We want an outdoor toy for the child who has nobody to play catch with: a football launcher that stands on the grass, aims itself and throws a pass to a child who has run out for it. It should cover nine zones, three directions by three distances, and show and call the zone. Left and right should be at least 25° off centre and the long pass about 30 m, in a proper spiral. Going from any zone to any other may take 4 seconds at most. The ball is soft, 0.24 kg, at most 160 mm thick and 260 mm long.

It runs on ordinary household batteries behind a door that needs a tool. If the child has to put in the throwing effort, no push may go over 300 N, and getting ready for a long pass must take under a minute. Nobody should be able to build up a throw before the ball is held, and with flat batteries it must still be possible to make it safe. Kids will grab the head and twist it, and a 40 kg child will put all their weight on the base with one foot. Dry weather only. Keep the base within 450 by 300 mm, the height under 400 mm when put away, and the whole thing under 3 kg with batteries and ball.

We make toys and mould our own plastics, so plan on 50,000 a year from our presses; the biggest takes a part about the size of that base. Motors and electronics we buy. The line is people with screwdrivers and simple jigs, and nobody there can adjust a mechanism by feel. It's a middle-priced toy: cost matters, but it has to survive a summer.

The designer's answer:

**Where the throw comes from**

A 30 m pass at 45° needs at least √(30 × 9.81) = 17 m/s, so a 0.24 kg ball has to carry 35 J. That figure decides the machine. A spring that delivers it over 150 mm peaks at 2 × 35 / 0.15 = 470 N, more than a 40 kg child weighs and well over the 300 N limit. Two spinning wheels would need motors of their own, run at full speed within a child's reach, and have to be skewed to make a spiral. Air lets the child put the energy in over many small strokes.

The air could sit in a tank in the base behind a large, fast valve. I store it in the ball instead. The ball holds a 1.5 litre canister, open at its tail, which slides over a launch tube. When the ball is let go, the air pushes it off the tube, and what is left blows out behind it as a jet. There is no tank, and the fast valve is simply the ball leaving.

At 3.1 bar a 32 mm pump bore asks for 0.31 × 804 = 250 N; a 40 mm bore would ask for 390 N. A stroke of 180 mm takes in 0.145 litre, so a full charge needs 1.5 × 3.1 / 0.145 = 32 strokes, and dead space adds some. The player pumps to the same mark on the gauge, 45 psi, for every pass, and the controller sets the distance by elevation alone: 20°, 28° or 45°. A mark for each distance would ask for 14 strokes between a short pass and a long one, which nobody pumps in 4 seconds. A relief valve opens at 3.5 bar.

**Holding the ball, and letting it go**

The tube is 20 mm across, so the charge pushes on the ball with 0.31 × 314 = 97 N. A ring with three inward lugs turns 45° over three lugs on the ball's mouth. A cam on the ring holds a vent open for the first 28° of that turn, until half of each lug overlaps, so a loose ball can't be charged. A cam that ended 12° into the turn, at the lugs' first touch, would let a ball be charged on their edges if the ring stalled there. The longer cam costs air when the ring lets go: the last 17° before the lugs part take 0.4 s at 44°/s, and in that time the vent's 4 mm² lets out an estimated 0.6 bar. If the ring turns 17° past its locked position, a second cam opens the vent while half of each 34° lug still holds; that is how the toy unloads itself. With flat batteries the relief valve has a bleed button, reached through a hole under the base, and an eighth of a turn back on the pump also lets the air out.

One helical groove in the tube, with a lead of 1,440 mm, gives the spiral: at 10 m/s it makes 7 turns a second. The groove opens to a funnel at the tip, which guides the ball's lug in.

**Three axes, one gearbox**

The axes are traverse, elevation and lock ring. I use the same gearbox on all three, so one set of tools makes 150,000 a year. A small 6 V motor drives a worm on a 48-tooth wheel, then a 10:46 spur pair and a 12-tooth pinion. The worm's lead angle is atan(0.5 / 6.4) = 4.5°, so it holds its position without current or a brake. Plain spur gears would need two pairs for the same 48:1.

- Traverse has a 60-tooth gear, 1104:1 in all, with 0.78 N m rated. Turret, head and ball, at about 8 N on a thrust ring of 44 mm mean radius, drag with 0.1 to 0.2 N m.
- Elevation has an internal sector cut to 94 teeth a circle, 1730:1, with 1.22 N m. The ball takes 0.24 × 9.81 × 0.165 × cos 20° = 0.37 N m at the lowest angle, and head and basket perhaps 0.2 more.
- The lock ring has 56 teeth, 1030:1, with 0.73 N m. I estimate its drag under full charge at 0.6 N m, the tightest of the three.

The tube's axis passes through the elevation pivot, so the recoil puts no torque on the sector.

A twisting hand would strip the teeth, so a clutch of four plastic fingers in a notched cup slips at about 0.09 N m. On the elevation that is 0.09 × 4.6 × 7.8 = 3.2 N m, and nearly 4 with the friction in the gears: 20 to 25 N at the ball's middle. The position sensor sits on the output shaft, after the clutch, so a slip doesn't upset the aim.

Nobody on the line adjusts a mesh. Each gearbox is run until a 2 mm pin drops through a hole in its lid into the spur; then it is fitted with the large gear's timing mark in line. Bosses and spigots in seats 1 mm deep set the distances between the gears.

**A base that a child stands on**

The base is 384 by 262 mm: a top shell and a bottom plate, both moulded ABS, with foot plates at the rear beside the pump. Rubbery treads give grip. Four ribs under each foot plate, 134 mm long together and about 1.4 mm thick at the top, take 400 N at about 2 MPa if they share it evenly. The turret stands on a moulded support with legs down to the bottom plate. The traverse gear is screwed on from below, and is journal and retainer in one. Its hollow middle passes the air hose and the leads, with slack for ±30°.

**Materials**

Nearly everything is injection moulded, and the larger pieces part so that they need few slides. Gears that run together pair acetal with nylon. The canister is stretch-blown PET. At 3.1 bar its 0.8 mm wall sees 0.31 × 61.6 / 0.8 × (1 − 61.6/298) = 19 MPa round its middle. Moulded foam covers it. The pump barrel is sawn PVC tube and its rod turned steel. I buy motors, sensors, gauge, relief valve, speaker, switches, hose and O-rings. Four C cells give 6 V.

**Putting it together**

Gearboxes, ball, lock unit and pump are built separately. The lock unit goes into the right head half, and the left half closes over it with the sector already screwed in. The turret drops into the top shell and gets its gear and gearbox from below. Hoses and plugs follow, then the bottom plate with 19 screws. The owner fits the cells and screws in the pump. For service, the bottom plate comes off and opens the board, the traverse drive and the hoses.

**Check against the brief**

- Nine zones, 25° to each side: met, ±30°. Nine lights and a speaker announce the zone.
- Zone to zone in 4 s: met by calculation on good cells, to be tested on weak ones. 60° at 41°/s and 25° at 26°/s take 2.4 s one after the other, and the charge stays the same for every zone. A short pass, at 20°, goes sin 40° = 64% as far as a long one, and arrives harder than one thrown with less air; its blow is to be measured before any child stands in its way.
- Long pass of 30 m: missed. After the vent's loss the ball leaves at about 2.5 bar, so the tube gives at most 79 N × 0.152 m = 12 J, or 10 m/s. The jet, estimated at 1 N s, adds 4 m/s. Even without friction or drag, 14 m/s carries 20 m, and I expect about 15. A 25 mm tube would throw harder, but the lock would then drag with 0.6 × 152 / 97 = 0.94 N m, above the drive's rating. The tube must still grow to 25 mm: at 2.5 bar, 123 N × 0.152 m = 18.7 J and the jet give 16.5 m/s, or about 21 m with like losses. With no air lost through the vent it would be about 28 m, so a narrower vent or a quicker ring has to be worked out too, and a longer tube for the metres still missing; whether that is enough, only throws will show. The lock turns only briefly, and its motor's peak gives 1.48 N m. At the relief valve's 3.5 bar it has to overcome 0.94 × 3.5 / 3.1 = 1.06 N m, an estimate still to be measured.
- Spiral: to be tested.
- Ball: size met, about 137 by 231 mm of the 160 by 260 allowed. Its 0.24 kg is to be weighed. Softness isn't shown: the foam is only about 5 mm thick round the canister's middle and the nylon mouth ring is bare, so a better cover has to be worked out.
- Push under 300 N: 250 N plus seal friction, or 280 N plus friction if someone pumps up to the relief valve's setting; to be tested. That leaves only 20 N for friction, so the valve must open nearer 3.1 bar. Ready within a minute: about 40 strokes, to be tested with children.
- No charge before the ball is held: met by calculation. The vent shuts about 28° into the ring's turn, when the lugs overlap by 17°. Past their lead-ins they then bear on about 3 × 5 mm², and 97 N make 6.5 MPa there. If the ring stalls sooner, a stroke a second, 0.145 litre, leaves through the vent's 4 mm² and builds up only about 0.02 bar. A stalled ring, and the air each throw loses, are to be tested. Safe with flat batteries: met, though the empty ball stays locked on.
- Battery door needs a tool: met, one screw.
- Grabbed head: the clutch slips; its life is to be tested. At the traverse's end stops it can't help: 150 N at the tube's tip puts about 390 N on each stop lug's 6 × 1.6 mm, or 40 MPa, about where ABS yields. The lugs and the edges of their slots must be deeper.
- 40 kg on one foot: about 2 MPa in the ribs, or 400 / (20 × 1.4) = 14 MPa if the shortest takes it all, to be tested. Crown, legs and crossbar have yet to be worked out for it.
- Base and height: met, 384 by 262 mm of 450 by 300, and 336 mm of 400 with the handle down.
- Under 3 kg: 2.3 kg estimated, to be weighed.
- Cost: not costed; that has to be done before release.
- A summer's use: not shown. Canister, lugs and cemented joints have to be worked out for repeated charges and heat, then tested.
- Your presses and line: canister and foam come from no injection press, and whether you'd buy them in is still to be asked. Fixtures for cementing and heat-staking are to be designed.

There are weak spots. At the bottom stop the clutch no longer helps: 150 N on the tip of the bare tube gives about 56 MPa at its seal groove, about where PC-ABS yields, and also loads the valve body's bar hard. At 25 mm, with the same wall, the groove sees 30 MPa, and more as the tube gets longer; the bar has yet to be worked out and strengthened for that pull. That needs a test first. The recoil, 0.24 × 10 = 2.4 N s, will push the unattended base back by perhaps 13 cm, or 20 to 24 cm with the wider tube; it needs a better hold on the grass. Nothing is sealed against rain. The pressure is read only by eye, so the distance depends on the player until a pressure switch informs the controller. It also depends on the cells: weak ones turn the ring more slowly, and the vent then lets out more air.

Not in the model yet:

- Wider and longer tube, stronger bar, deeper traverse stops, softer ball cover, lower relief setting, pressure switch, hold on the grass, and a vent or ring that loses less air in a throw: these hold up its release.

design.py (build123d, millimetres) builds the pieces and their assembly, and ends with product, the parts list, where each made piece names the folder of its shop programs. Its other words: bodies: what moves as one, the first standing still; joins: how the copies of a body hold; joints: a tree, each at 0 in the pose drawn; stops: copies that meet at the end of a range; couples: gears, screws, belts and cables; followers: pushed along until they touch; springs: their two ends; cables: drawn only; order: each copy with the way it comes from, and how far; show: about six seconds of the product at work; carries: the load of its use; yearly: how many are made in a year; spec: the ratings, loads, sizes and flows of such a product; drives: what moves each axis; tools: tool points with their payload. Part 1 of 4:

FILE: design.py
"""Air-powered football passer: a hand pump charges the ball, and three geared motors aim and release it."""

from functools import cache
from math import acos, atan2, cos, degrees, hypot, pi, radians, sin, sqrt, tan

from build123d import *


ADD, CUT, KEEP = Mode.ADD, Mode.SUBTRACT, Mode.INTERSECT

# Mouldings and screws
WALL, SHELL_WALL, DRAFT, FINE_DRAFT = 2, 3, 1, 0.6
PILOT, CLEAR, BOSS, WELL = 2.3, 3.2, 6, 6.6  # for thread-forming screws of 2.9
SMALL_PILOT, SMALL_CLEAR = 1.7, 2.5  # for thread-forming screws of 2.2
SCREW_LENGTH = 9.5
PLATE_CLEAR, PLATE_PLAY = 3.6, 0.7  # ISO 273 coarse, and seats to suit: the bottom plate's screws lie up to 340 apart
SHUT_OFF = 4  # the lean of faces where the mould's halves shut on each other
SEAT, SEAT_PLAY = 1, 0.1  # what sets a gear mesh is located by a boss or spigot in a seat this deep

# Pose and axes
PIVOT_Z, ELEVATION, LOWEST, HIGHEST = 75, 25, 20, 55
TRAVERSE, UNLOCK, DUMP, WORKING_BAR = 30, 45, 62, 3.1
PUMP_X, STROKE, PUMP_RAISED, HANDLE_TURN = -156.5, 180, 40, -9

# Base
SEAM, FLOOR, LEAN, EDGE_R = 5, 3, 8, 3
CREST_Z, CROWN_R = 53, 480
REAR_X, STEP_X, SHOULDER_X, FOOT_Z, FOOT_SLOPE = -202, -99, -84, 13.5, 2.2
HALF_PLAN = [(REAR_X, -7, 6), (REAR_X, -91, 7), (-93, -130, 20), (24, -131, 15), (47, -91, 14), (103, -131, 8),
             (141, -130, 12), (171, -117, 8), (184, -82, 7), (112, -38, 6)]
PLAN = [(REAR_X + 5, 0, 3), *HALF_PLAN, *[(x, -y, r) for x, y, r in reversed(HALF_PLAN)]]
OPENING = [(113, -113, 2.5), (138, -118, 6), (165, -109, 4), (171, -92, 3), (129, -71, 5)]
STRAP = [(147, -116), (154, -113.5), (160, -85.5), (153, -82)]
LINER_T, LINER_PLAY, LIP_T, LIP_R = 1.4, 0.15, 1.4, 1
BAR_X, BAR_Z, BAR_R, BAR_SPAN, BAR_BLEND = 146, 4, 10.5, 80, 5
BAR_BELLY = [(SEAM, 0), (2, 1.1), (0, 3.2)]  # heights, and how far the bar curls under there
TREADS = {"heel": [(-191, -16, 1), (-192, -77, 1), (-166, -60, 1), (-166, -36, 1), (-183, -26, 8)],
          "edge": [(-183, -87, 0.8), (-127, -101, 0.8), (-160, -73, 1)],
          "toe": [(-153, -44, 1), (-152, -60, 1), (-108, -97, 1), (-108, -61, 1)]}
TREAD_PEGS = {"heel": [(-184, -36), (-182, -61)], "edge": [(-168, -85), (-150, -89)], "toe": [(-142, -57), (-117, -76)]}
TREAD_SUNK, TREAD_PROUD, PEG, PEG_BARB = 0.7, 1.5, 4, 0.7
LABEL = [(-76, 80, 3), (-24, 86, 3), (-24, 116, 3), (-76, 113, 3)]
SHELL_SCREWS = [(x, s * y) for x, y in [(-191, 12), (-152, 36), (-162, 67), (-112, 108), (41, 81), (97, 24), (100, 108), (BAR_X, 35)] for s in (-1, 1)]
FLOOR_RIBS = [[(x0, y0), (x1, y0), (x1, y1), (x0, y1)] for x0, x1, y0, y1 in [
    (-135, 15, -31, -29.5), (-135, 95, 29.5, 31), (-90, 25, -92, -90.5), (-50.7, -49.2, -124, 54), (9.2, 10.7, -124, 54), (-100.7, -99.2, -105, 120), (50, 95, 60, 61.5)]]
HEAD_ROOM = 2.8  # a screw's head lies above the ground
SPEAKER_AT, GRILLE_R, GRILLE_PITCH, GRILLE_SLOT = (84, -69), 15, 3, 1.3
SPEAKER_D, SPEAKER_Z, SPEAKER_EARS = 36, 37, [(84, -45), (84, -93)]

# Keypad
ROUND_KEYS, ROUND_KEY_D = [(-70, -84), (-70, -108)], 16
DIAMOND_KEY, DIAMOND, KEY_PROUD = (-51, -96), 15, 1.5
KEY_SEAT_Z, KEY_FLANGE_Z, KEY_TRAVEL, TACT_HIGH = 43.2, 42.8, 0.3, 4.3  # the play between seat and flange takes up the switch's tolerance
DISPLAY = (-32, 20, -115, -77)
PANEL_Z, ZONES_FROM, ZONE_RANGES, ZONE_SPREAD = 49.2, (-31.5, -96), (15, 31, 47.5), 18  # the nine lights fan out as the zones do
BOARD, BOARD_Z, BOARD_T = (-82.5, 32, -119, -68), 38.2, 1.6
BOARD_SCREWS = [(-79, -96), (-40, -114), (-40, -75), (27, -92)]
SOCKETS_Y, SOCKETS = -72.5, {"supply": (-68, 2), "speaker": (24, 2), "traverse": (8, 5), "elevation": (-9, 5), "lock": (-26, 5)}  # x and ways
SWITCH_AT, SWITCH_ANGLE, SWITCH_TRAVEL = (-104, -126), -19.7, 3

# Cells: four IEC R14 (C), two rows of two
CELL_D, CELL_L, CELL_Z, CELL_PITCH = 26.2, 50, 16.4, 27.2
BOX_AT, BOX_L, BOX_W, BOX_Z = (-32, 88), 110, 60, 32
DOOR_SCREW, DOOR_BOSS_Z, DOOR_TABS, DOOR_SWING = (-32, 52), 14, (-57, -7), 11
CONTACT_T, CONTACT_W, CONTACT_R, CONTACT_Z, CONTACT_FOOT = 0.4, 8, 0.8, 38.5, 14
CONTACT_LEAN, CONTACT_KINK, CONTACT_LEG, CONTACT_TIP, CONTACT_HOLE = 6, 30, 20.5, 3.5, 7

# Deck and gauge
DECK_BASE_Z, DECK_R, DECK_TAIL_R, DECK_SIDE_R, DECK_LEAN = 12, 79, 28, 500, 2.5
DECK_TOP = [(-20, 67), (-100, 57), (-195, 31)]
TOWER_Z, TOWER_R, SPINE_X, SPINE_W = 70, 25.5, -189, 10
DECK_SCREWS = [(x, s * y, z) for x, y, z in [(-76, 51, 49), (-122, 35, 41)] for s in (-1, 1)]
DECK_TABS = (-40, 40)
DECK_WAY = [(-176, -10, 8), (-160, -21, 8), (-128, -27, 5), (-79, -28, 3), (-79, 28, 3), (-128, 27, 5), (-160, 21, 8), (-176, 10, 8)]
GAUGE_X, GAUGE_Z, GAUGE_TILT, BEZEL = -111, 58, 20, 2.4
WINDOW = [(-4, 0, 45), (-12.5, -29, 6), (27, -29, 28), (27, 29, 28), (-12.5, 29, 6)]
LENS_T, DIAL_Z, DIAL_T, NEEDLE_ANGLE, NEEDLE_SWING = 1.5, -6.2, 1.4, 10, 70
FULL_PSI, PASS_PSI = 50, 45
GAUGE_SCREWS, GAUGE_EAR_Z = [(-100, -22), (-100, 22)], 43

# Dome
SKIRT_R, SKIRT_Z, CHEEK_R, CHEEK_FLAT, BAND_R, BAND_HALF, CROWN_HALF, CROWN_STEP, FLANK_R = 71, 71.5, 65.5, 64, 65, 44, 14, 0.6, 49
RIDGE_ANGLE, RIDGE_R, RIDGE_HIGH, RIDGE_HALF = 126, 61, 0.8, 2
BAND_FROM, BAND_TO, WEB_TO, TRUNNION_D, TRUNNION_L = -59, 164, 81, 16, 9
HEAD_SCREW_R, HEAD_SCREWS = 60.3, [(34, 1), (96, 1), (-44, -1)]  # angle from the tube, and the side of the head
MUZZLE_R, NECK_R, NECK_SEAT, NECK_END, NECK_CUT = 25.5, 28, 59.2, 63.4, -20
BOWL_Z, BOWL_LUGS = 31.3, [(-64.5, 36), (64.5, 36)]
GEAR_SCREWS, CABLE_WAY = [(x, y) for x in (-9, 9) for y in (-17.5, 17.5)], (44, 27)
JOURNAL_R, THRUST_R, SUPPORT_Z, STOP_R, STOP_SPAN = 25, 46, 29.2, (33, 39), 16
SUPPORT_LEGS = [(22, 38), (-22, 38), (-22, -38), (15, -41)]
SUPPORT_PLAN = [(87, -30, 6), (87, 30, 6), (25, 49, 20), (-25, 49, 20), (-79, 41, 6), (-79, -41, 6), (-25, -49, 20), (69.5, -57, 5)]
SUPPORT_SCREWS = [(x, s * y) for x, y in [(80, 22), (-72, 34)] for s in (-1, 1)]

# The gearbox that all three axes share, about its output shaft
WORM_M, FINE_M, MAIN_M, SHIFT, FINE_SHIFT, BACKLASH, ADDENDUM = 0.5, 0.6, 1, 0.3, 0.4, 0.2, 0.95  # shifts, backlash and addendum in modules
WORM_D, WORM_WHEEL, FINE_PINION, SPUR, PINION = 6.4, 48, 10, 46, 12
WHEEL_BACK, WHEEL_SEAT, CLUTCH_Z, CLUTCH_R, NOTCHES, CLIMB = -2.6, -4.3, (-6.3, 1.8), 7.6, 12, 0.55
WHEEL_GATE_R, PINION_GATE_R, GATE_SUNK, PIN_FROM, PIN_L, PIN_BOSS = 5.6, 1.7, 0.5, -8, 18, 2
FINGERS, FINGER_R, FINGER_T, FINGER_W, SPOKE_T, DETENT_H = 4, 7.1, 0.8, 4, 1.2, 1.2
TRAVERSE_TEETH, SECTOR_TEETH, RING_TEETH = 60, 94, 56
WHEEL_X = FINE_M * (FINE_PINION + SPUR) / 2
WORM_X = WHEEL_X + (WORM_M * WORM_WHEEL + WORM_D) / 2
CASE_HALF, CASE_WALL, EAR_T, LUG_T, MOTOR_Y, MOTOR_L, WORM_FROM, WORM_TO = 9.3, 1.6, 1.8, 2.2, -12, 32, 2, 16
CASE_EARS, CASE_SCREWS, SENSOR_EXIT = [(-7, -20), (WORM_X, MOTOR_Y - MOTOR_L - 8.5)], [(9.6, 16.2), (15.5, -17.2)], 2.6
PINION_TOP, OUTPUT_JOURNAL, STOUT_POST, GUSSET, GUSSET_R = 16.3, 15.2, 7.6, (8, 5), 3  # the post beside the pinion is stout or gusseted: it takes 75 N when the clutch slips
# Before a gearbox goes on, it is run until a setting pin drops through its axis's hole in the lid into the spur; its worm keeps it there.
# It is meshed with the large gear's timing mark in line, and each axis then sweeps the middle of its sensor's track.
OUTPUT_TIMING, SETTING_R, SETTING_PIN, MARK = (0, 90, 150), 10.2, 2, 1.6
TRAVERSE_BOX_Z, SECTOR_ANGLE, SECTOR_BOX_Y, LOCK_ANGLE, LOCK_BOX_S = 12.3, 172, 13.8, 101, 24.9
SECTOR_SPAN, SECTOR_SCREW_R, SECTOR_SCREWS, SECTOR_BACK, SECTOR_PAD, SECTOR_TOP = (106, 159.5), 57, (117, 151), 4.5, -1, 3.5
GUIDE_T, GUIDE_PLAY, END_WALL_ANGLE = 2.5, 0.4, 160  # the sector's guide behind the pinion, and the wall that braces the band under the sector

# Launch tube and lock, measured along the tube from the pivot
TUBE_D, TUBE_TIP, SEAT_S = 20, 198, 46
GROOVE_FROM, GROOVE_DEEP, GROOVE_SPAN, LEAD, SEAL_S = 53, 1.5, 16, 1440, 50.5
FUNNEL_L, FUNNEL_W = 18, 15
FLANGE_R, FLANGE_T, WASHER_T, ROOT_FILLET, ROOT_FROM, ROOT_FLAT = 15, 3, 1, 0.8, 17.5, 6
RING_BACK, RING_WEB, RING_FACE, RING_FRONT, RING_R, RING_BORE = 35, 39, 42, 55.5, 26.6, 24.6
LUG_ANGLES, LUG_SPAN, LUG_FACE, LUG_PLAY = (30, 150, 270), 34, 50.5, 0.4
VENT_R, VENT_SEAT, VENT_LIFT, BODY_BACK, BODY_FRONT, BAR_T = 16.5, 30.5, 1, 12.5, 34.6, 2.6
BODY_R, VENT_BODY_R, ROOM_R, VENT_ROOM_R, PLUG_L, PLUG_WALL = 12.6, 6.5, 9, 4.4, 3, 1.2
CAM_GAP, CAM_HOLD, VENT_SPARE, SEAL_GROOVE_R = 0.8, 16, 0.6, 8.6  # the vent shuts 12 degrees after the hold, when half of each lug overlaps
SPRING_D, SPRING_WIRE, SPRING_FREE = 5.6, 0.4, 20
WING, WING_RIB, FRONT_BAR, HAUNCH, BAR_RIB, COVER_T, BARB_W = (-7, 8), 11, (-30, -15), (24, -41), 10, 2.5, -8
BULKHEAD_T, BULKHEAD_FROM, BULKHEAD_ANGLE = 1.2, (14, 6), -54  # rear and front, from the split; the front one meets the band squarely

# Basket
NECK_BEAD = 1.5
BASKET_SEAT, BASKET_R, BASKET_WIDEST, BASKET_ARC, BASKET_WALL = 59.3, 76, 163, 149, 2.4
RIM_S, RIM_LEAN, RIM_BEAD, RIM_T, COLLAR_L = 102.5, 35, 2, 3, 1.5
THUMB_TABS, THUMB_SPAN = (-6, 186), 30
RIM_FOOT = 44.7  # a flat for the gate, under the ball
BASKET_NOTCH = [(-22, 40), (-23, 62, 4), (-33, 68.5, 4), (-90, 68.5), (-90, 40)]  # under the ball, where it clears skirt and deck
# A slot's two sides, from the middle slot outward: the angle from the top at its root, the angle at its end, and how far along the tube it ends
SLOTS = [((-5, -8, 151), (5, 8, 151)), ((12, 11.5, 148), (21, 25, 141)), ((28, 30.5, 132), (37, 43, 121)),
         ((43, 49, 109), (52, 59, 101)), ((57, 63, 94), (66, 72, 86)), ((71, 76, 79), (90, 83, 74))]
SLOT_ROOT, SLOT_CORNER = 64.5, 2

BALL_S, BALL_HALF, FOAM_FROM, BALL_ROLL = 165, 112, 68, 6
BALL_PROFILE = [(0, 67.5), (30, 64.5), (60, 54.5), (80, 43.5), (97, 29)]
LACE_S, LACES, LACE_PITCH, LACE_W, LACE_L, LACE_PROUD, SEAM_W = 163, 8, 14.5, 7, 25, 1.5, 2.4
MOUTH_R, MOUTH_END, COLLAR_R = 21, 64, 24.2
SPIN_LUG_S, SPIN_LUG_L, COLLAR_T, STAKES, STAKE_R, STAKE_T, STAKE_SPAN = 54, 12, 2.4, 6, 20, 1.5, 16
CAN_WALL, CAN_NECK_R, CAN_BEAD_R, CAN_FLAT, CAN_FROM, CAN_BEAD, KEY_RIB_Y = 0.8, 16, 17.8, 16.6, 50.5, 59.5, 4.5
CAN_SEAL, MOUTH_FLOOR = (28, 3), 2.4  # the cord is thick enough to stay squeezed as the rings give under the charge
CAN_SHOULDER = 74  # the neck is long, so that the jaws that stake the mouth ring's tabs come in from the sides under the shoulder
CANISTER = [(CAN_NECK_R, CAN_FROM - 3), (CAN_NECK_R, 52.5), (CAN_BEAD_R, 54.5), (CAN_BEAD_R, CAN_BEAD - 1), (CAN_NECK_R, CAN_BEAD, 0.2), (CAN_NECK_R, CAN_SHOULDER, 8),
            (45, 95, 32), (80, BALL_S + 9, 149), (0, 312, 47.5)]  # corners of the tangents to an ovoid 124 across

# Pump
BARREL_D, BARREL_WALL, BARREL_FROM, BARREL_TO = 38, 3, 44, 281
BARREL_LEAD_IN, LEAD_IN_ANGLE, PISTON_PLAY = 3, 20, 0.4
CAP_R, CAP_FROM, CAP_TOP, FOOT_R, FOOT_TOP = 21, 264, 283, 22, 72
HANDLE_Z, HANDLE_L, HANDLE_WAIST, HANDLE_END, STEM_D, STEM_BLEND = 317, 195, (32, 27), (40, 37), (17, 23), 2
HANDLE_DOWEL, ROD_HOLE, ROD_HOLE_Z, ROD_COLLAR_T = 84, 3, 298, 2.6
ROD_D, ROD_THREAD, ROD_END, ROD_LOW, ROD_HIGH = 8, 6, 15, 54, 312
PISTON_HUB, PISTON_H, PISTON_GROOVE, SHELF_T = 4, 10, (3, 7.2), 5
DISC_D, DISC_BORE, DISC_T, DISC_GRIP, PORT_R = 22, 8, 1, 0.85, 8  # a spigot sets the squeeze of each valve disc
SOCKET_TOP, SOCKET_PART, SOCKET_R, SUMP_R, SUMP_Z, FOOT_TIP, FOOT_FLOOR, FOOT_PLAY = 58, 23.2, 24.8, 11.8, 21, 28, 3, 0.17
THREAD_R, THREAD_DEEP, THREAD_FROM, FOOT_PITCH, FOOT_TURNS = 21.6, 1.6, 29.9, 5, 2
NUT_ANGLES, NUT_SPAN = (135, 225, 315, 405), 54  # the socket's one turn of thread, in four lengths
FOOT_SEAL, SEAL_GROOVE = (28, 2), (13.35, 15.95, 1.55)
SOCKET_SCREWS, SOCKET_FEET, BARB_L = [(26, -18), (26, 18)], [(0, -17), (0, 17), (-17, 0)], 12
RELIEF_L, RELIEF_H, BLEED_TRAVEL, FINGER_HOLE = 8, 6, 1.5, 16
Y_AT, Y_ANGLE = (-70, 0, 9), -50


def polar(r, angle):
    return r * cos(radians(angle)), r * sin(radians(angle))


def slope(angle):
    return tan(radians(angle))


# Frames: x forward, y up and z to the right in TURRET and HEAD; z along the tube and y up in TUBE
TURRET = Location((0, 0, PIVOT_Z), (90, 0, 0))
HEAD = TURRET * Rot(0, 0, ELEVATION)
TUBE = HEAD * Rot(0, 90, 0)
PUMP = Pos(PUMP_X, 0, 0)
PLUNGER = PUMP * Pos(0, 0, PUMP_RAISED) * Rot(0, 0, HANDLE_TURN)
FOOT_PLATE = Pos(REAR_X, 0, FOOT_Z) * Rot(0, -FOOT_SLOPE, 0) * Pos(-REAR_X, 0, 0)
GAUGE = Pos(GAUGE_X, 0, GAUGE_Z) * Rot(0, -GAUGE_TILT, 0)
SWITCH = Pos(*SWITCH_AT, SEAM) * Rot(0, 0, SWITCH_ANGLE)
LOCK_AT = polar(MAIN_M * (RING_TEETH + PINION) / 2, LOCK_ANGLE)
SECTOR_AT = polar(MAIN_M * (SECTOR_TEETH - PINION) / 2, SECTOR_ANGLE)
GEARBOXES = {"traverse": Pos(MAIN_M * (TRAVERSE_TEETH + PINION) / 2, 0, TRAVERSE_BOX_Z),
             "elevation": TURRET * Pos(*SECTOR_AT, SECTOR_BOX_Y) * Rot(0, 0, -90) * Rot(180, 0, 0),
             "lock": TUBE * Pos(*LOCK_AT, LOCK_BOX_S)}
MOTOR = Pos(WORM_X, MOTOR_Y, 0) * Rot(-90, 0, 0)
CONTACTS = [Pos(BOX_AT[0], BOX_AT[1], CONTACT_Z) * Rot(0, 0, turn) * Pos(-CELL_L - 1.7, side * CELL_PITCH / 2, 0) for turn in (0, 180) for side in (-1, 1)]


def spot(place, x=0, y=0, z=0):
    """A point of a frame, in the product's coordinates."""
    return list((place * Pos(x, y, z)).position)


def way(place, x=0, y=0, z=1):
    """A direction of a frame, in the product's coordinates."""
    return list((place * Pos(x, y, z)).position - place.position)


def top_z(x):
    return CREST_Z - CROWN_R + sqrt(CROWN_R**2 - x**2)


def foot_z(x):
    return FOOT_Z + (x - REAR_X) * slope(FOOT_SLOPE)


def boss_z(x):
    """Where a boss of the top shell meets its well in the bottom plate."""
    return HEAD_ROOM + WALL if x < STEP_X or x == BAR_X else round(top_z(x) - 12)


# ---- Sketches and features that many pieces share

def rect(x0, x1, y0, y1, r=0):
    return [(x0, y0, r), (x1, y0, r), (x1, y1, r), (x0, y1, r)]


def shifted(corners, dx=0, dy=0, side=1):
    return [(x + dx, side * y + dy, *r) for x, y, *r in corners]


def fan(r0, r1, a0, a1):
    """Corners of a wedge between two angles that covers the radii r0 to r1."""
    steps = [a0 + (a1 - a0) * k / 4 for k in range(5)]
    return [polar(r0, a0), *[polar(r1 * 1.3, a) for a in steps], polar(r0, a1)] if r0 else [(0, 0), *[polar(r1 * 1.3, a) for a in steps]]


def outline(corners, inset=0):
    """A face through corners (x, y) or (x, y, radius), set in by inset."""
    if sum(a[0] * b[1] - b[0] * a[1] for a, b in zip(corners, corners[1:] + corners[:1])) < 0:
        corners = corners[::-1]
    points, runs = [Vector(c[0], c[1]) for c in corners], []
    for k, point in enumerate(points):
        before, after = (point - points[k - 1]).normalized(), (points[(k + 1) % len(points)] - point).normalized()
        inward, bend = Vector(-before.Y - after.Y, before.X + after.X), atan2(before.cross(after).Z, before.dot(after))
        point += inward * (inset / (1 + before.dot(after)))
        if len(corners[k]) < 3 or not corners[k][2]:
            runs.append([point])
            continue
        radius = max(corners[k][2] - inset * (1 if bend > 0 else -1), 0.3)
        reach, bulge = radius * tan(abs(bend) / 2), radius / cos(bend / 2) - radius
        runs.append([point - before * reach, point + (after - before).normalized() * bulge, point + after * reach])
    edges = []
    for run, following in zip(runs, runs[1:] + runs[:1]):
        edges += [Edge.make_three_point_arc(*run)] if len(run) == 3 else []
        edges.append(Edge.make_line(run[-1], following[0]))
    return Face(Wire(edges))


def block(corners, z0, z1, draft=DRAFT, inset=0, mode=ADD, on=Pos()):
    """An outline at z0, extruded to z1; it narrows on the way by the draft."""
    loft([on * Pos(0, 0, z0) * outline(corners, inset), on * Pos(0, 0, z1) * outline(corners, inset + abs(z1 - z0) * slope(draft))], ruled=True, mode=mode)


def post(places, d, z0, z1, draft=0, mode=ADD, on=Pos()):
    """Round posts or holes, d across at z0; they narrow toward z1 by the draft."""
    upright = (Align.CENTER, Align.CENTER, Align.MIN)
    with Locations(*[on * Pos(x, y, z0) * Rot(0 if z1 > z0 else 180, 0, 0) for x, y in places]):
        if draft:
            Cone(d / 2, d / 2 - abs(z1 - z0) * slope(draft), abs(z1 - z0), align=upright, mode=mode)
        else:
            Cylinder(d / 2, abs(z1 - z0), align=upright, mode=mode)


def pilots(places, z0, z1, d=PILOT, mode=CUT, on=Pos()):
    """Drafted holes for thread-forming screws, from their mouth at z0."""
    post(places, d + 0.1, z0, z1, FINE_DRAFT, mode, on)


def spin(profile, mode=ADD, on=Pos(), inset=0):
    """A profile of (r, z) or (r, z, radius), revolved about z."""
    revolve(on * Rot(90, 0, 0) * outline(profile, inset), Axis(on), mode=mode)


def beyond(on, z, side, mode=CUT):
    """All that lies above (side 1) or below (side -1) the height z of a frame."""
    with Locations(on * Pos(0, 0, z + side * 450)):
        Box(900, 900, 900, mode=mode)


def barb(on, length, bore=4):
    """A tail for hose of that bore."""
    spin([(0, 0), (0.55 * bore, 0), (0.55 * bore, length - bore), (0.6 * bore, length - bore), (bore / 2, length), (0, length)], on=on)


def seats(places, d, z0, z1, mode=CUT):
    """Seats that locate bosses or spigots d across, from their floor at z0."""
    post(places, d + SEAT_PLAY, z0, z1, -3, mode)


def rib(start, end, thick, z0, z1):
    """A straight rib between two places, that thick at z0 and thicker at its root z1."""
    run = Vector(end) - Vector(start)
    block(rect(0, run.length, -thick / 2, thick / 2), z0, z1, -FINE_DRAFT, on=Pos(*start) * Rot(0, 0, degrees(atan2(run.Y, run.X))))


def lug_band(r0, r1, z0, z1, span, draft=0, angles=LUG_ANGLES):
    """Arcs of a ring, one about each angle."""
    lean = abs(z1 - z0) * slope(draft)
    with BuildPart() as band:
        for angle in angles:
            block(fan(0, r1, angle - span / 2, angle + span / 2), z0, z1, draft)
        spin([(r0, z0), (r1, z0), (r1 - lean, z1), (r0 + lean, z1)], KEEP)
    return band.part


def core_fingers(r0, r1, z0, tip, span, angles=LUG_ANGLES, beyond_tip=0):
    """Windows for fingers of a mould's core, r0 and span at their tips; inner side and ends lean, as they shut on the cavity."""
    grow, top = (tip - z0) * slope(SHUT_OFF), tip + beyond_tip
    with BuildPart() as fingers:
        for angle in angles:
            block(fan(0, r1, angle - span / 2, angle + span / 2), z0, top, SHUT_OFF, -grow)
        spin([(r0 - grow, z0), (r1, z0), (r1 - (top - z0) * slope(FINE_DRAFT), top), (r0 + beyond_tip * slope(SHUT_OFF), top)], KEEP)
    return fingers.part


def teeth(module, count, shift=0, phase=0, thin=BACKLASH / 2, tip=ADDENDUM, root=1.25):
    """An involute gear of 20 degrees, with a tooth at the angle phase."""
    pitch, pressure = module * count / 2, radians(20)
    base, top, bottom = pitch * cos(pressure), pitch + module * (tip + shift), pitch - module * (root - shift)
    start = max(base, bottom)

    def half(r):
        lean = acos(min(base / r, 1))
        return degrees((pi / 2 + 2 * shift * tan(pressure) - thin) / count + tan(pressure) - pressure - tan(lean) + lean)

    edges = []
    for k in range(count):
        middle = phase + 360 * k / count
        left, right = ([polar(r, middle + side * half(r)) for r in (bottom, start, (start + top) / 2, top)] for side in (-1, 1))
        edges += [Edge.make_line(left[0], left[1])] if start > bottom else []
        edges += [Edge.make_three_point_arc(*left[1:]), Edge.make_line(left[3], right[3]), Edge.make_three_point_arc(*right[:0:-1])]
        edges += [Edge.make_line(right[1], right[0])] if start > bottom else []
        edges.append(Edge.make_line(right[0], polar(bottom, middle + 360 / count - half(bottom))))
    return Face(Wire(edges))


def gear(face, z0, z1, mode=ADD):
    extrude(Pos(0, 0, z0) * face, z1 - z0, dir=(0, 0, 1), mode=mode)


O = [(0, 0)]


# ---- Base

@cache
def side_view(inset=0):
    """The base seen from the side: foot plate, step and crown, drawn right across."""
    with BuildPart() as body:
        with BuildSketch(Plane.XZ) as side:
            with BuildLine():
                Polyline((200, top_z(200)), (200, -20), (-220, -20), (-220, foot_z(-220)), (STEP_X, foot_z(STEP_X)), (SHOULDER_X, top_z(SHOULDER_X)))
                ThreePointArc((SHOULDER_X, top_z(SHOULDER_X)), (0, CREST_Z), (200, top_z(200)))
            make_face()
            fillet(side.vertices().filter_by_position(Axis.X, STEP_X - 1, SHOULDER_X + 1), 5)
            if inset:
                offset(amount=-inset)
        extrude(amount=150, both=True)
    return body.part


def bar_section(inset):
    """The crossbar is round; its axis lies under the seam, which gives it draft."""
    return Rot(90, 0, 0) * Pos(BAR_X, BAR_Z) * Rot(0, 0, -90) * Face(Wire.make_circle(BAR_R - inset))


def bar_roots(edges):
    """The edges where the crossbar meets the legs."""
    within = lambda p: abs(p.X - BAR_X) < BAR_R and abs(p.Y) < BAR_SPAN and p.Z < BAR_Z + BAR_R + 0.1
    rising = lambda a, b: abs(a.Z - b.Z) > 0.1
    return [e for e in edges if within(e @ 0) and within(e @ 1) and (e @ 0).Y * (e @ 1).Y > 0 and rising(e @ 0, e @ 0.5)]


@cache
def shell_body(inset=0):
    """The top shell as a solid, or with an inset the room in it."""
    low = SEAM - (1 if inset else 0)
    with BuildPart() as body:
        block([c[:2] for c in PLAN], low, CREST_Z + 1, LEAN, inset - (SEAM - low) * slope(LEAN))
        for k, (x, y, r) in enumerate(PLAN):
            before, after = Vector(PLAN[k - 1][:2]), Vector(PLAN[(k + 1) % len(PLAN)][:2])
            convex = (Vector(x, y) - before).cross(after - Vector(x, y)).Z > 0
            upright = body.edges().filter_by(lambda e: abs((e @ 1 - e @ 0).Z) > 40)
            fillet(upright.sort_by_distance((x, y, low))[0], r - inset if convex else r + inset)
        add(side_view(inset), mode=KEEP)
        if not inset:
            tops = body.faces().filter_by(lambda f: f.normal_at().Z > 0.3)
            fillet([e for e in tops.edges() if sum(e in f.edges() for f in tops) == 1], EDGE_R)
        extrude(bar_section(inset), BAR_SPAN, both=True)
        beyond(Pos(), low, -1)
        fillet(bar_roots(body.edges()), BAR_BLEND + inset)
        if not inset:
            for side in (-1, 1):
                block(shifted(OPENING, side=side), 12, 45, -FINE_DRAFT, mode=CUT)
                fillet(body.edges(Select.NEW), LIP_R)
    return body.part


def diamond(grow=0):
    return [(*polar(DIAMOND + grow * sqrt(2), a), 1 + max(grow, 0)) for a in (0, 90, 180, 270)]


def key_rib(grow=0):
    return rect(-1 - grow, 1 + grow, 0, ROUND_KEY_D / 2 + 0.8 + grow)


def grille():
    """Six sectors of slots round a hexagon."""
    for k in range(6):
        for r in range(GRILLE_R, GRILLE_PITCH, -GRILLE_PITCH):
            inner = r - GRILLE_SLOT
            yield Pos(*SPEAKER_AT) * Rot(0, 0, 60 * k) * outline([(inner, 0.8 - inner * slope(30)), (r, 0.8 - r * slope(30)), (r, r * slope(30) - 0.8), (inner, inner * slope(30) - 0.8)])


def deck_wells():
    for x, y, z in DECK_SCREWS:
        post([(x, y)], WELL, z - WALL, 0, -FINE_DRAFT)


def switch_notch():
    block(rect(-4, 4, -1, 5), -0.5, 4.7, SHUT_OFF, on=SWITCH)


def panel_openings(mode):
    post(ROUND_KEYS, ROUND_KEY_D + 0.5, KEY_SEAT_Z, CREST_Z, -FINE_DRAFT, mode)
    block(shifted(diamond(0.25), *DIAMOND_KEY), KEY_SEAT_Z, CREST_Z + 1, -FINE_DRAFT, mode=mode)
    block(rect(*DISPLAY, 3), PANEL_Z - 0.5, CREST_Z + 1, -3, mode=mode)


def key_ways():
    """They keep the round keys from turning"""
    for key in ROUND_KEYS:
        block(shifted(key_rib(0.25), *key), KEY_SEAT_Z - 1, KEY_SEAT_Z + 1.5, 0)


def shell_fittings():
    """Bosses, collars and seats under the top shell"""
    with BuildPart() as fittings:
        for x, y in SHELL_SCREWS:
            post([(x, y)], BOSS, boss_z(x), BAR_Z + BAR_R - SHELL_WALL / 2 if x == BAR_X else CREST_Z, -FINE_DRAFT)
        post(SUPPORT_SCREWS, BOSS, BOWL_Z - 0.3, CREST_Z, -FINE_DRAFT)
        post(BOARD_SCREWS, BOSS - 1.2, BOARD_Z + BOARD_T, CREST_Z, -FINE_DRAFT)
        post(SPEAKER_EARS, BOSS, SPEAKER_Z - 3, CREST_Z, -FINE_DRAFT)
        post([SPEAKER_AT], SPEAKER_D + 1.4, SPEAKER_Z, CREST_Z, -FINE_DRAFT)
        post([SPEAKER_AT], SPEAKER_D - 1.4, SPEAKER_Z, CREST_Z, FINE_DRAFT, CUT)
        post(ROUND_KEYS, ROUND_KEY_D + 4.4, KEY_SEAT_Z, CREST_Z, -FINE_DRAFT)
        block(shifted(diamond(1.6), *DIAMOND_KEY), KEY_SEAT_Z, CREST_Z, -FINE_DRAFT)
        block(rect(*DISPLAY, 3), PANEL_Z - 0.5, CREST_Z, -FINE_DRAFT, -1.5)
        block(rect(-7.1, 7.1, 2, 9.6), 0.2, 14, -FINE_DRAFT, on=SWITCH)
        block(rect(-5.75, 5.75, 0, 8.25), 0, 5.9, FINE_DRAFT, mode=CUT, on=SWITCH)
        block(rect(-4.3, 4.3, 0, 12), 0, 14, FINE_DRAFT, mode=CUT, on=SWITCH)
        add(side_view(SHELL_WALL / 2), mode=KEEP)
        for x, y, z in DECK_SCREWS:
            post([(x, y)], WELL + 3.6, z, (foot_z(x) if x < STEP_X else top_z(x)) - 4, -FINE_DRAFT)
    return fittings.part


def shell_openings():
    with BuildPart() as openings:
        # Tread seats and peg holes
        for side in (-1, 1):
            for name, corners in TREADS.items():
                block(shifted(corners, side=side), -TREAD_SUNK, 1, 0, -0.15, on=FOOT_PLATE)
                post(shifted(TREAD_PEGS[name], side=side), PEG + 0.1, -4, 0, on=FOOT_PLATE)
        # Keys, zone display, label recess and power switch
        panel_openings(ADD)
        add(label_recess())
        switch_notch()
        key_ways()
        # Ways for turret, gauge and air socket, under the deck
        post(O, 2 * SKIRT_R + 1.2, 30, CREST_Z + 1, -DRAFT)
        block(DECK_WAY, 10, CREST_Z, -FINE_DRAFT)
        post([(PUMP_X, 0)], 2 * SOCKET_R + 1, 10, 20, -FINE_DRAFT)
        for angle in DECK_TABS:
            block(rect(70, 75.3, -5.3, 5.3), 40, CREST_Z + 1, 0, on=Rot(0, 0, angle))
        # Speaker grille
        extrude([Pos(0, 0, SPEAKER_Z) * slot for slot in grille()], 15, dir=(0, 0, 1))
        post(shifted([(0, 0), *[polar(GRILLE_PITCH - 0.2, 60 * k) for k in range(6)]], *SPEAKER_AT), GRILLE_SLOT, SPEAKER_Z, CREST_Z)
    return openings.part


def shell_holes():
    """Pilot holes and wells"""
    with BuildPart() as holes:
        deck_wells()
        for x, y, z in DECK_SCREWS:
            post([(x, y)], CLEAR, 0, z)
        for x, y in SHELL_SCREWS:
            post([(x, y)], PILOT, 0, boss_z(x) + (8 if x < STEP_X or x == BAR_X else 9.5))
        for places, z, d in (SUPPORT_SCREWS, BOWL_Z - 0.3, PILOT), (SPEAKER_EARS, SPEAKER_Z - 3, PILOT), (BOARD_SCREWS, BOARD_Z + BOARD_T, SMALL_PILOT):
            for x, y in places:
                pilots([(x, y)], z, min(top_z(x) - 1.2, 49), d, ADD)
    return holes.part


def liners(play=0):
    """The black liners of the leg openings rise to a thin lip of the top shell; with play, their rebates in it."""
    with BuildPart() as body:
        for side in (-1, 1):
            block(shifted(OPENING, side=side), 45, 1, -FINE_DRAFT, -LINER_T - play)
        add(side_view(LIP_T + LINER_PLAY - play), mode=KEEP)
    return body.part


def make_top_shell():
    with BuildPart() as shell:
        add(shell_body())
        add(shell_body(SHELL_WALL), mode=CUT)
        add(liners(LINER_PLAY), mode=CUT)
        add(shell_fittings())
        add(shell_openings(), mode=CUT)
        add(shell_holes(), mode=CUT)
    return shell.part


def label_recess():
    with BuildPart() as recess:
        block(LABEL, 40, CREST_Z + 1, 0)
        add(side_view(0.4), mode=CUT)
    return recess.part


def tray_plans(z, tuck, inset):
    """The bottom plate's outline at a height, and the gap behind its crossbar."""
    (x0, y0, r), (x1, y1, _) = HALF_PLAN[-1], HALF_PLAN[-2]
    half, inset = sqrt(BAR_R**2 - (SEAM - BAR_Z) ** 2) - tuck, inset + (SEAM - z) * slope(6)
    back, front = [(x, y0 + (x - x0) * (y1 - y0) / (x1 - x0), BAR_BLEND) for x in (BAR_X - half, BAR_X + half)]
    both = lambda corners: corners + shifted(corners[::-1], side=-1)
    return Pos(0, 0, z) * outline([PLAN[0], *both([*HALF_PLAN[:-1], front])], inset), Pos(0, 0, z) * outline(both([(x0, y0, r), back]), -inset)


@cache
def tray_body(inset=0):
    """The bottom plate as a solid, or with an inset the room in it."""
    outlines, gaps = zip(*[tray_plans(z, tuck, inset) for z, tuck in ([(SEAM + 1, 0), (FLOOR, 0)] if inset else BAR_BELLY)])
    with BuildPart() as body:
        loft(outlines)
        loft(gaps, mode=CUT)
    return body.part


BOX = shifted(rect(-BOX_L / 2, BOX_L / 2, -BOX_W / 2, BOX_W / 2, 4), *BOX_AT)
DOOR_EDGE = BOX_AT[1] + BOX_W / 2 - WALL
PLATE_SCREWS = SHELL_SCREWS + shifted(SOCKET_FEET, PUMP_X)


@cache
def plate_pockets():
    """What is open to the ground in the bottom plate: screw wells, the cell box, and a finger's way to the bleed button."""
    with BuildPart() as pockets:
        post([(PUMP_X, 0)], FINGER_HOLE, FLOOR, -1, -20)
        for x, y in PLATE_SCREWS:
            post([(x, y)], WELL, boss_z(x) - WALL, -1, -FINE_DRAFT)
        block(BOX, -1, BOX_Z - WALL, FINE_DRAFT, WALL)
        post([DOOR_SCREW], 10.2, -1, HEAD_ROOM + 1.6, DRAFT)
        block(shifted(rect(-4.3, 4.3, 0, 10), *DOOR_SCREW), -1, HEAD_ROOM + 1.6)
        for x in DOOR_TABS:
            block(rect(x - 5.8, x + 5.8, DOOR_EDGE - 1, DOOR_EDGE + WALL + 0.6), -1, FLOOR + 3.3, SHUT_OFF)
    return pockets.part


def plate_fittings():
    """Ribs that carry a foot, screw wells and the cell box"""
    with BuildPart() as fittings:
        for side in (-1, 1):
            for x0, x1, y in [(-192, -150, 47), (-138, -104, 66), (-194, -174, 72), (-142, -104, 96)]:
                block(shifted(rect(x0, x1, y - 0.8, y + 0.8), side=side), 1, 18, FINE_DRAFT)
        add(side_view(SHELL_WALL + 0.1), mode=KEEP)
        post([Y_AT[:2]], 9.4, 1, Y_AT[2] - 2.3, 3)  # seat for the Y-fitting
        post([Y_AT[:2]], 5.8, 1, Y_AT[2] - 2.3, -3, CUT)
        for x, y in PLATE_SCREWS:
            post([(x, y)], WELL + 3.4, boss_z(x) + 1, 1, -FINE_DRAFT)
            post([(x, y)], BOSS + PLATE_PLAY, boss_z(x), boss_z(x) + 2, mode=CUT)
        for corners in FLOOR_RIBS:
            block(corners, 1, SEAM, DRAFT)
        # Cell box, with bosses for door and contacts
        block(BOX, 1, BOX_Z, FINE_DRAFT)
        post([DOOR_SCREW], 14, 1, HEAD_ROOM + 3.6, DRAFT)
        post([DOOR_SCREW], BOSS, DOOR_BOSS_Z, 5, -DRAFT)
        for contact in CONTACTS:
            post([(CONTACT_HOLE, 0)], BOSS - 1, 0, BOX_Z - CONTACT_Z - 1, -DRAFT, on=contact)
        # Seat for the power switch
        block(rect(-5, 5, 4.5, 6.1), -4, -0.1, on=SWITCH)
    return fittings.part


def cell_ribs():
    """Ribs in the cell box: they cradle the cells, and the door lies on them"""
    with BuildPart() as ribs:
        for x in (-40, -12, 12, 40):
            block(shifted(rect(x - 0.9, x + 0.9, 1 - BOX_W / 2, BOX_W / 2 - 1), *BOX_AT), BOX_Z - 1, WALL, FINE_DRAFT)
        for side in (-1, 1):
            across = Pos(BOX_AT[0], BOX_AT[1] + side * CELL_PITCH / 2, CELL_Z) * Rot(0, 90, 0)
            block([(-CELL_D / 2 - 0.1, -CELL_D / 2 - 0.05, 12.8), (20, -CELL_D / 2 - 0.5), (20, CELL_D / 2 + 0.5), (-CELL_D / 2 - 0.1, CELL_D / 2 + 0.05, 12.8)], -50, 50, 0, mode=CUT, on=across)
    return ribs.part


def liner_bores(mode):
    for side in (-1, 1):
        block(shifted(OPENING, side=side), 42, -1, DRAFT, -0.1, mode)


def gearbox_recess():
    """The traverse gearbox hangs into it"""
    block(rect(-18, 46, MOTOR_Y - MOTOR_L - 6, 18, 3), FLOOR - 0.4 - TRAVERSE_BOX_Z, SEAM - TRAVERSE_BOX_Z, -10, on=GEARBOXES["traverse"])


def door_pilot(mode):
    pilots([DOOR_SCREW], HEAD_ROOM + 1.5, DOOR_BOSS_Z, mode=mode)


def plate_holes():
    under = BOX_Z - CONTACT_Z - WALL - 0.1
    with BuildPart() as holes:
        post(PLATE_SCREWS, PLATE_CLEAR, 0, CREST_Z)
        gearbox_recess()
        door_pilot(ADD)
        for contact in CONTACTS:
            post([(CONTACT_HOLE, 0)], SMALL_PILOT, 1, under, on=contact)
            block(rect(-0.8, 3, -4.5, 4.5), -3, under, 0, on=contact)
    return holes.part


def make_bottom_plate():
    with BuildPart() as plate:
        add(tray_body())
        add(tray_body(SHELL_WALL), mode=CUT)
        add(liners())
        add(plate_fittings())
        add(plate_pockets(), mode=CUT)
        liner_bores(CUT)
        add(cell_ribs())
        extrude([outline(shifted(STRAP, side=side)) for side in (-1, 1)], FLOOR, dir=(0, 0, 1))
        add(plate_holes(), mode=CUT)
    return plate.part


def make_battery_door():
    with BuildPart() as door:
        block(BOX, WALL, 0, 10, WALL + 0.35)
        post([DOOR_SCREW], 9.4, 0, HEAD_ROOM + 1.6, DRAFT)
        block(shifted(rect(-3.8, 3.8, 0, 10), *DOOR_SCREW), 0, WALL, 0)
        for x in DOOR_TABS:
            tab = [(-2, 0), (1.2, 0), (1.6, FLOOR + 0.15), (4.2, FLOOR + 0.15), (4.2, FLOOR + 1.7), (-0.2, FLOOR + 1.7), (-0.4, WALL), (-2, WALL)]
            block(tab, -4.8, 4.8, 0, on=Pos(x, DOOR_EDGE, 0) * Rot(0, 0, 90) * Rot(90, 0, 0))
        for side in (-1, 1):  # the cells lie on these
            block(shifted(rect(-36, -16, -0.7, 0.7), BOX_AT[0], BOX_AT[1] + side * CELL_PITCH / 2), WALL, CELL_Z - CELL_D / 2 - 0.05, 0)
            block(shifted(rect(16, 36, -0.7, 0.7), BOX_AT[0], BOX_AT[1] + side * CELL_PITCH / 2), WALL, CELL_Z - CELL_D / 2 - 0.05, 0)
        post([DOOR_SCREW], 6.2, 0, HEAD_ROOM, mode=CUT)
        post([DOOR_SCREW], CLEAR - 0.3, 0, 6, mode=CUT)
    return door.part


def make_cell_contact():
    """A leaf that hangs from its screw and presses on the cell's end"""
    lean, kink = CONTACT_LEAN, CONTACT_KINK
    bend, tip = CONTACT_R * slope(45 + lean / 2), (CONTACT_R + CONTACT_T) * slope(kink / 2)
    knee = Vector(polar(bend + CONTACT_LEG + tip, lean - 90))
    end = knee + Vector(polar(tip + CONTACT_TIP, lean - 90 - kink))
    behind = [Vector(polar(CONTACT_T, 180 + lean - turn)) for turn in (kink, kink / 2)]
    section = [(CONTACT_FOOT, 0), (0, 0, CONTACT_R), (knee.X, knee.Y, CONTACT_R + CONTACT_T), (end.X, end.Y), tuple(end + behind[0])[:2],
               (*tuple(knee + behind[1] / cos(radians(kink / 2)))[:2], CONTACT_R), (-CONTACT_T * slope(45 + lean / 2), CONTACT_T, CONTACT_R + CONTACT_T), (CONTACT_FOOT, CONTACT_T)]
    with BuildPart() as contact:
        extrude(Rot(90, 0, 0) * outline(section), CONTACT_W / 2, both=True)
        post([(CONTACT_HOLE, 0)], SMALL_CLEAR, -1, 1, mode=CUT)
        post([(CONTACT_FOOT - 2, 0)], 1.5, -1, 1, mode=CUT)
    return contact.part


def tread_insert(name, side):
    with BuildPart() as tread:
        block(shifted(TREADS[name], side=side), -TREAD_SUNK, TREAD_PROUD, 5)
        for x, y in shifted(TREAD_PEGS[name], side=side):  # push-through pegs
            under = -SHELL_WALL - 0.1
            spin([(0, 0), (PEG / 2, 0), (PEG / 2, under), (PEG / 2 + PEG_BARB, under - 0.2), (1.3, under - 2.5), (0, under - 2.5)], on=Pos(x, y))
    return tread.part


def make_right_heel_tread():
    return tread_insert("heel", 1)


def make_right_edge_tread():
    return tread_insert("edge", 1)


def make_right_toe_tread():
    return tread_insert("toe", 1)


def make_left_heel_tread():
    return tread_insert("heel", -1)


def make_left_edge_tread():
    return tread_insert("edge", -1)


def make_left_toe_tread():
    return tread_insert("toe", -1)


def key_top(x):
    return Pos(0, 0, top_z(x) + KEY_PROUD) * Rot(0, degrees(x / CROWN_R), 0)


def key_face(grow, x):
    """The section of the key that stands at x."""
    return outline(diamond(grow)) if x == DIAMOND_KEY[0] else Face(Wire.make_circle(ROUND_KEY_D / 2 + grow))


def key_room(x):
    with BuildPart() as room:
        loft([Pos(0, 0, KEY_SEAT_Z - 2) * key_face(-1.3, x), Pos(0, 0, 56) * key_face(-1.5, x)], ruled=True)
        beyond(key_top(x), -1.5, 1)
        fillet(room.faces().sort_by(Axis.Z)[-1].edges(), 0.75)
    return room.part


def key_cap(x):
    with BuildPart() as key:
        if x == DIAMOND_KEY[0]:
            block(diamond(), KEY_FLANGE_Z, 56, FINE_DRAFT)
            block(diamond(1.2), KEY_FLANGE_Z - 1.2, KEY_FLANGE_Z, 0)
        else:
            post(O, ROUND_KEY_D, KEY_FLANGE_Z, 56, FINE_DRAFT)
            post(O, ROUND_KEY_D + 2.4, KEY_FLANGE_Z - 1.2, KEY_FLANGE_Z)
            block(key_rib(), KEY_FLANGE_Z, KEY_FLANGE_Z + 1.5, 0)
        beyond(key_top(x), 0, 1)
        fillet(key.faces().sort_by(Axis.Z)[-1].edges(), 0.5)
        add(key_room(x), mode=CUT)
        post(O, 2.6, BOARD_Z + BOARD_T + TACT_HIGH, top_z(x) + 0.6, -DRAFT)
    return key.part


def make_round_key():
    return key_cap(ROUND_KEYS[0][0])


def make_diamond_key():
    return key_cap(DIAMOND_KEY[0])


LEDS = shifted([polar(r, side * ZONE_SPREAD) for r in ZONE_RANGES for side in (-1, 0, 1)], *ZONES_FROM)


def make_zone_panel():
    x0, x1, y0, y1 = DISPLAY
    with BuildPart() as panel:
        block(rect(*DISPLAY, 3), PANEL_Z - 1.9, PANEL_Z - 0.5, 0, -1.3)
        block(rect(*DISPLAY, 3), PANEL_Z - 0.5, PANEL_Z, 0, 0.2)
        post([(x, y) for x in (x0 + 2, x1 - 2) for y in (y0 + 2, y1 - 2)], 2.6, BOARD_Z + BOARD_T, PANEL_Z - 1.9, -DRAFT)
        post(LEDS, 3.3, PANEL_Z - 2, PANEL_Z, mode=CUT)
    return panel.part


def board_outline():
    x0, x1, y0, y1 = BOARD
    return [(x0, y0), (x1 - 13, y0), (x1, y0 + 21), (x1, y1), (x0, y1)]


def make_control_board():
    with BuildPart() as board:
        block(board_outline(), 0, BOARD_T, 0)
        post(BOARD_SCREWS, 2.4, 0, BOARD_T, mode=CUT)
    return board.part

def make_speaker_housing():
    """A cup that clamps the speaker's rim under the grille"""
    r = SPEAKER_D / 2
    with BuildPart() as housing:
        spin([(0, -9), (r - 0.3, -9, 2), (r - 0.1, -5), (r + 1.8, -5), (r + 1.8, -3), (r + 1.7, -0.3), (r + 0.25, -0.3), (r + 0.2, -2), (r - 1.6, -2), (r - 1.9, -7.4), (0, -7.4)])
        for x, y in shifted(SPEAKER_EARS, -SPEAKER_AT[0], -SPEAKER_AT[1]):
            side = 1 if y > 0 else -1
            block(shifted([(-3.6, r), (3.6, r), (3.6, abs(y) + 3.6, 3.4), (-3.6, abs(y) + 3.6, 3.4)], side=side), -5, -3, 0)
            post([(x, y)], CLEAR, -6, 0, mode=CUT)
        block(rect(-14, -10, -4, 4, 1.5), -10, -7, 0, mode=CUT)
    return housing.part


# ---- Deck and gauge

def teardrop(inset):
    front, tail, side = DECK_R - inset, DECK_TAIL_R - inset, DECK_SIDE_R - inset
    x = ((side - tail) ** 2 - (side - front) ** 2 - PUMP_X**2) / (-2 * PUMP_X)
    centre, pump = Vector(x, sqrt((side - front) ** 2 - x**2)), Vector(PUMP_X, 0)
    a, b = -centre.normalized() * front, pump + (pump - centre).normalized() * tail
    middle = centre + ((a + b) / 2 - centre).normalized() * side
    far = lambda p: Vector(p.X, -p.Y)
    arcs = [(a, (front, 0), far(a)), (far(a), far(middle), far(b)), (far(b), (PUMP_X - tail, 0), b), (b, middle, a)]
    return Face(Wire([Edge.make_three_point_arc(*arc) for arc in arcs]))


@cache
def deck_body(inset=0):
    """The deck with its pump tower as a solid, or with an inset the room in it."""
    (x0, z0), (x1, z1), (x2, z2) = [(x, z - inset) for x, z in DECK_TOP]
    with BuildPart() as body:
        loft([Pos(0, 0, z) * teardrop(inset + (z - DECK_BASE_Z) * slope(DECK_LEAN)) for z in (DECK_BASE_Z - inset, 70)], ruled=True)
        with BuildSketch(Plane.XZ):
            with BuildLine():
                Polyline((x0, z0), (90, z0), (90, 0), (x2, 0), (x2, z2))
                TangentArc((x0, z0), (x2, z2), tangent=(-1, 0))
            make_face()
        extrude(amount=90, both=True, mode=KEEP)
        if not inset:
            tops = body.faces().filter_by(lambda f: f.normal_at().Z > 0.5)
            fillet([e for e in tops.edges() if sum(e in f.edges() for f in tops) == 1], 2)
        r = TOWER_R - inset
        spin([(0, DECK_BASE_Z - inset), (r + 2.9, DECK_BASE_Z - inset), (r, TOWER_Z - inset, 0 if inset else 2), (0, TOWER_Z - inset)], on=PUMP)
        add(tower_flare(inset))
    return body.part


def tower_flare(inset):
    """The tower spreads forward into the deck's slope."""
    with BuildPart() as flare:
        rings = [(66, 0, 24.4), (58, 2.2, 24.6), (52, 4, 24.9), (47.5, 6.5, 25.6), (43, 9.5, 27)]
        loft([Pos(PUMP_X + dx, 0, z - inset / 2) * Face(Wire.make_circle(r - inset)) for z, dx, r in rings])
    return flare.part


def gauge_well(inset, z0, z1=20):
    """The gauge window's outline, upright, between two heights of the dial."""
    with BuildPart() as well:
        block(shifted(WINDOW, GAUGE_X), 35, 80, -DRAFT if inset >= 0 else DRAFT, inset + (0.45 if inset >= 0 else -0.5))
        beyond(GAUGE, z0, -1)
        beyond(GAUGE, z1, 1)
    return well.part


def make_deck():
    with BuildPart() as deck:
        add(deck_body())
        block([(SPINE_X, -SPINE_W / 2, 1.5), (PUMP_X - 22, -SPINE_W / 2), (PUMP_X - 22, SPINE_W / 2), (SPINE_X, SPINE_W / 2, 1.5)], DECK_BASE_Z, TOWER_Z - 0.5)
        add(deck_room(), mode=CUT)
        add(deck_fittings())
        add(side_view(), mode=CUT)
        post(O, 2 * SKIRT_R + 0.8, 60, 70, -DRAFT, CUT)
        post([(PUMP_X, 0)], 2 * FOOT_R + 0.4, TOWER_Z - 3, TOWER_Z + 1, mode=CUT)
        # Bezel, with a ledge for the lens and a floor for the dial
        add(gauge_well(-BEZEL, DIAL_Z - DIAL_T - WALL, 0))
        add(gauge_well(0, -LENS_T - 0.3), mode=CUT)
        add(gauge_well(1.1, DIAL_Z - DIAL_T), mode=CUT)
        post([(GAUGE_X + 2.8, 0)], 3.4, 45, 55, mode=CUT)
        # Bosses for the gauge, pilot holes and tabs
        post(GAUGE_SCREWS, BOSS, GAUGE_EAR_Z, 52.7, -FINE_DRAFT)
        deck_pilots(CUT)
        for angle in DECK_TABS:
            block(rect(73.2, 75, -4.8, 4.8), 51, 44, FINE_DRAFT, on=Rot(0, 0, angle))
    return deck.part


DECK_BOSSES = DECK_SCREWS + [(PUMP_X + x, y, SOCKET_PART + WALL) for x, y in SOCKET_SCREWS]


def deck_fittings():
    """Bosses, and ribs that carry the tabs"""
    with BuildPart() as fittings:
        for x, y, z in DECK_BOSSES:
            post([(x, y)], BOSS, z, TOWER_Z, -FINE_DRAFT)
        add(deck_body(WALL / 2), mode=KEEP)
        for angle in DECK_TABS:
            block(rect(73, 75.9, -5, 5), 65.5, 46, FINE_DRAFT, on=Rot(0, 0, angle))
    return fittings.part


def deck_pilots(mode):
    for x, y, z in DECK_BOSSES + [(x, y, GAUGE_EAR_Z) for x, y in GAUGE_SCREWS]:
        pilots([(x, y)], z, z + (9 if z == GAUGE_EAR_Z else 11), mode=mode)


@cache
def deck_room():
    with BuildPart() as room:
        add(deck_body(WALL))
        block(rect(SPINE_X + WALL, PUMP_X - 18, WALL - SPINE_W / 2, SPINE_W / 2 - WALL), DECK_BASE_Z - 1, TOWER_Z - 3)
    return room.part


def on_dial(corners):
    return [(x / cos(radians(GAUGE_TILT)), y, r) for x, y, r in corners]


def make_lens():
    with BuildPart() as lens:
        block(on_dial(WINDOW), -LENS_T - 0.3, -0.3, 0, 0.6)
    return lens.part


def make_dial():
    with BuildPart() as dial:
        block(on_dial(WINDOW), DIAL_Z - DIAL_T, DIAL_Z, 0, 1.8, on=Pos(-2.5, 0))
        post(O, 2.4, DIAL_Z - DIAL_T, DIAL_Z, mode=CUT)
        for psi in (*range(0, FULL_PSI + 1, 10), PASS_PSI):  # the short tick marks the charge for every pass
            block(rect(20.5 if psi % 10 else 18.5, 22.5, -0.5, 0.5), DIAL_Z - 0.3, DIAL_Z, 0, mode=CUT, on=Rot(0, 0, NEEDLE_SWING * (1 - 2 * psi / FULL_PSI)))
    return dial.part


def make_needle():
    with BuildPart() as needle:
        block([(0, -2), (22, -0.5), (22, 0.5), (0, 2)], DIAL_Z + 1.5, DIAL_Z + 2.7, 0)
        post(O, 5, DIAL_Z + 0.5, DIAL_Z + 3)
        post(O, 1.55, DIAL_Z, DIAL_Z + 2.2, mode=CUT)
    return needle.part


# ---- Traverse bearing

def traverse_ears():
    return [spot(GEARBOXES["traverse"], *ear)[:2] for ear in CASE_EARS]


def y_holder():
    """A slotted tube that keeps the Y-fitting on its seat."""
    x, y, z = Y_AT
    with BuildPart() as holder:
        post([(x, y)], 10.4, z - 1.8, SUPPORT_Z, -FINE_DRAFT)
        post([(x, y)], 8, z - 1.8, SUPPORT_Z, FINE_DRAFT, CUT)
        for slot in rect(-7, 0, -2.4, 2.4), fan(0, 7, Y_ANGLE - 22, 33):
            block(shifted(slot, x, y), z - 2, z + 2.3, mode=CUT)
    return holder.part


def make_motor_support():
    """Its legs stand on the bottom plate and take the recoil from the thrust ring; the slots end the traverse."""
    plate, (inner, outer) = BOWL_Z - 0.3, traverse_ears()
    with BuildPart() as support:
        block(SUPPORT_PLAN, SUPPORT_Z - 5, plate)
        fillet(support.faces().sort_by(Axis.Z)[-1].edges(), 2)
        block(SUPPORT_PLAN, SUPPORT_Z - 5, SUPPORT_Z, inset=1.8, mode=CUT)
        fillet(support.faces().filter_by(Plane.XY).sort_by(Axis.Z)[1].edges(), 1)
        spin([(THRUST_R - 4, plate), (THRUST_R, plate), (THRUST_R - 0.2, BOWL_Z), (THRUST_R - 3.8, BOWL_Z)])
        for x, y in SUPPORT_LEGS:
            rib((x - 3, y), (x + 3, y), 1.5, FLOOR + 0.1, SUPPORT_Z)
            rib((x, y - 3), (x, y + 3), 1.5, FLOOR + 0.1, SUPPORT_Z)
        add(y_holder())
        # Braced posts for the gearbox
        post(traverse_ears(), BOSS, TRAVERSE_BOX_Z + EAR_T, SUPPORT_Z, -FINE_DRAFT)
        post([inner], STOUT_POST, TRAVERSE_BOX_Z + EAR_T + SEAT + SEAT_PLAY, SUPPORT_Z, -FINE_DRAFT)
        for end in outer, (inner[0], -48.3):
            rib(inner, end, 1.4, TRAVERSE_BOX_Z + CASE_HALF + 0.6, SUPPORT_Z)
        pilots(traverse_ears(), TRAVERSE_BOX_Z + EAR_T, SUPPORT_Z + 0.4)
        rib((-STOP_R[1], 0), (-STOP_R[0], 0), 1.2, SUPPORT_Z - 2, SUPPORT_Z)  # points at the gear's timing mark
        post(O, 2 * JOURNAL_R + 0.3, SUPPORT_Z, BOWL_Z, mode=CUT)
        post(SUPPORT_SCREWS, CLEAR, SUPPORT_Z, BOWL_Z, mode=CUT)
        add(lug_band(STOP_R[0] - 0.7, STOP_R[1] + 0.7, SUPPORT_Z, BOWL_Z, STOP_SPAN + 2 * (TRAVERSE + 1), angles=(90, 270)), mode=CUT)
    return support.part


def cable_way():
    return rect(-CABLE_WAY[0] / 2, CABLE_WAY[0] / 2, -CABLE_WAY[1] / 2, CABLE_WAY[1] / 2, 13)


GEAR_Z = SUPPORT_Z - 6.2


def traverse_mark(mode):
    post([(-JOURNAL_R - 1.5, 0)], MARK, GEAR_Z, GEAR_Z + 0.5, 10, mode)
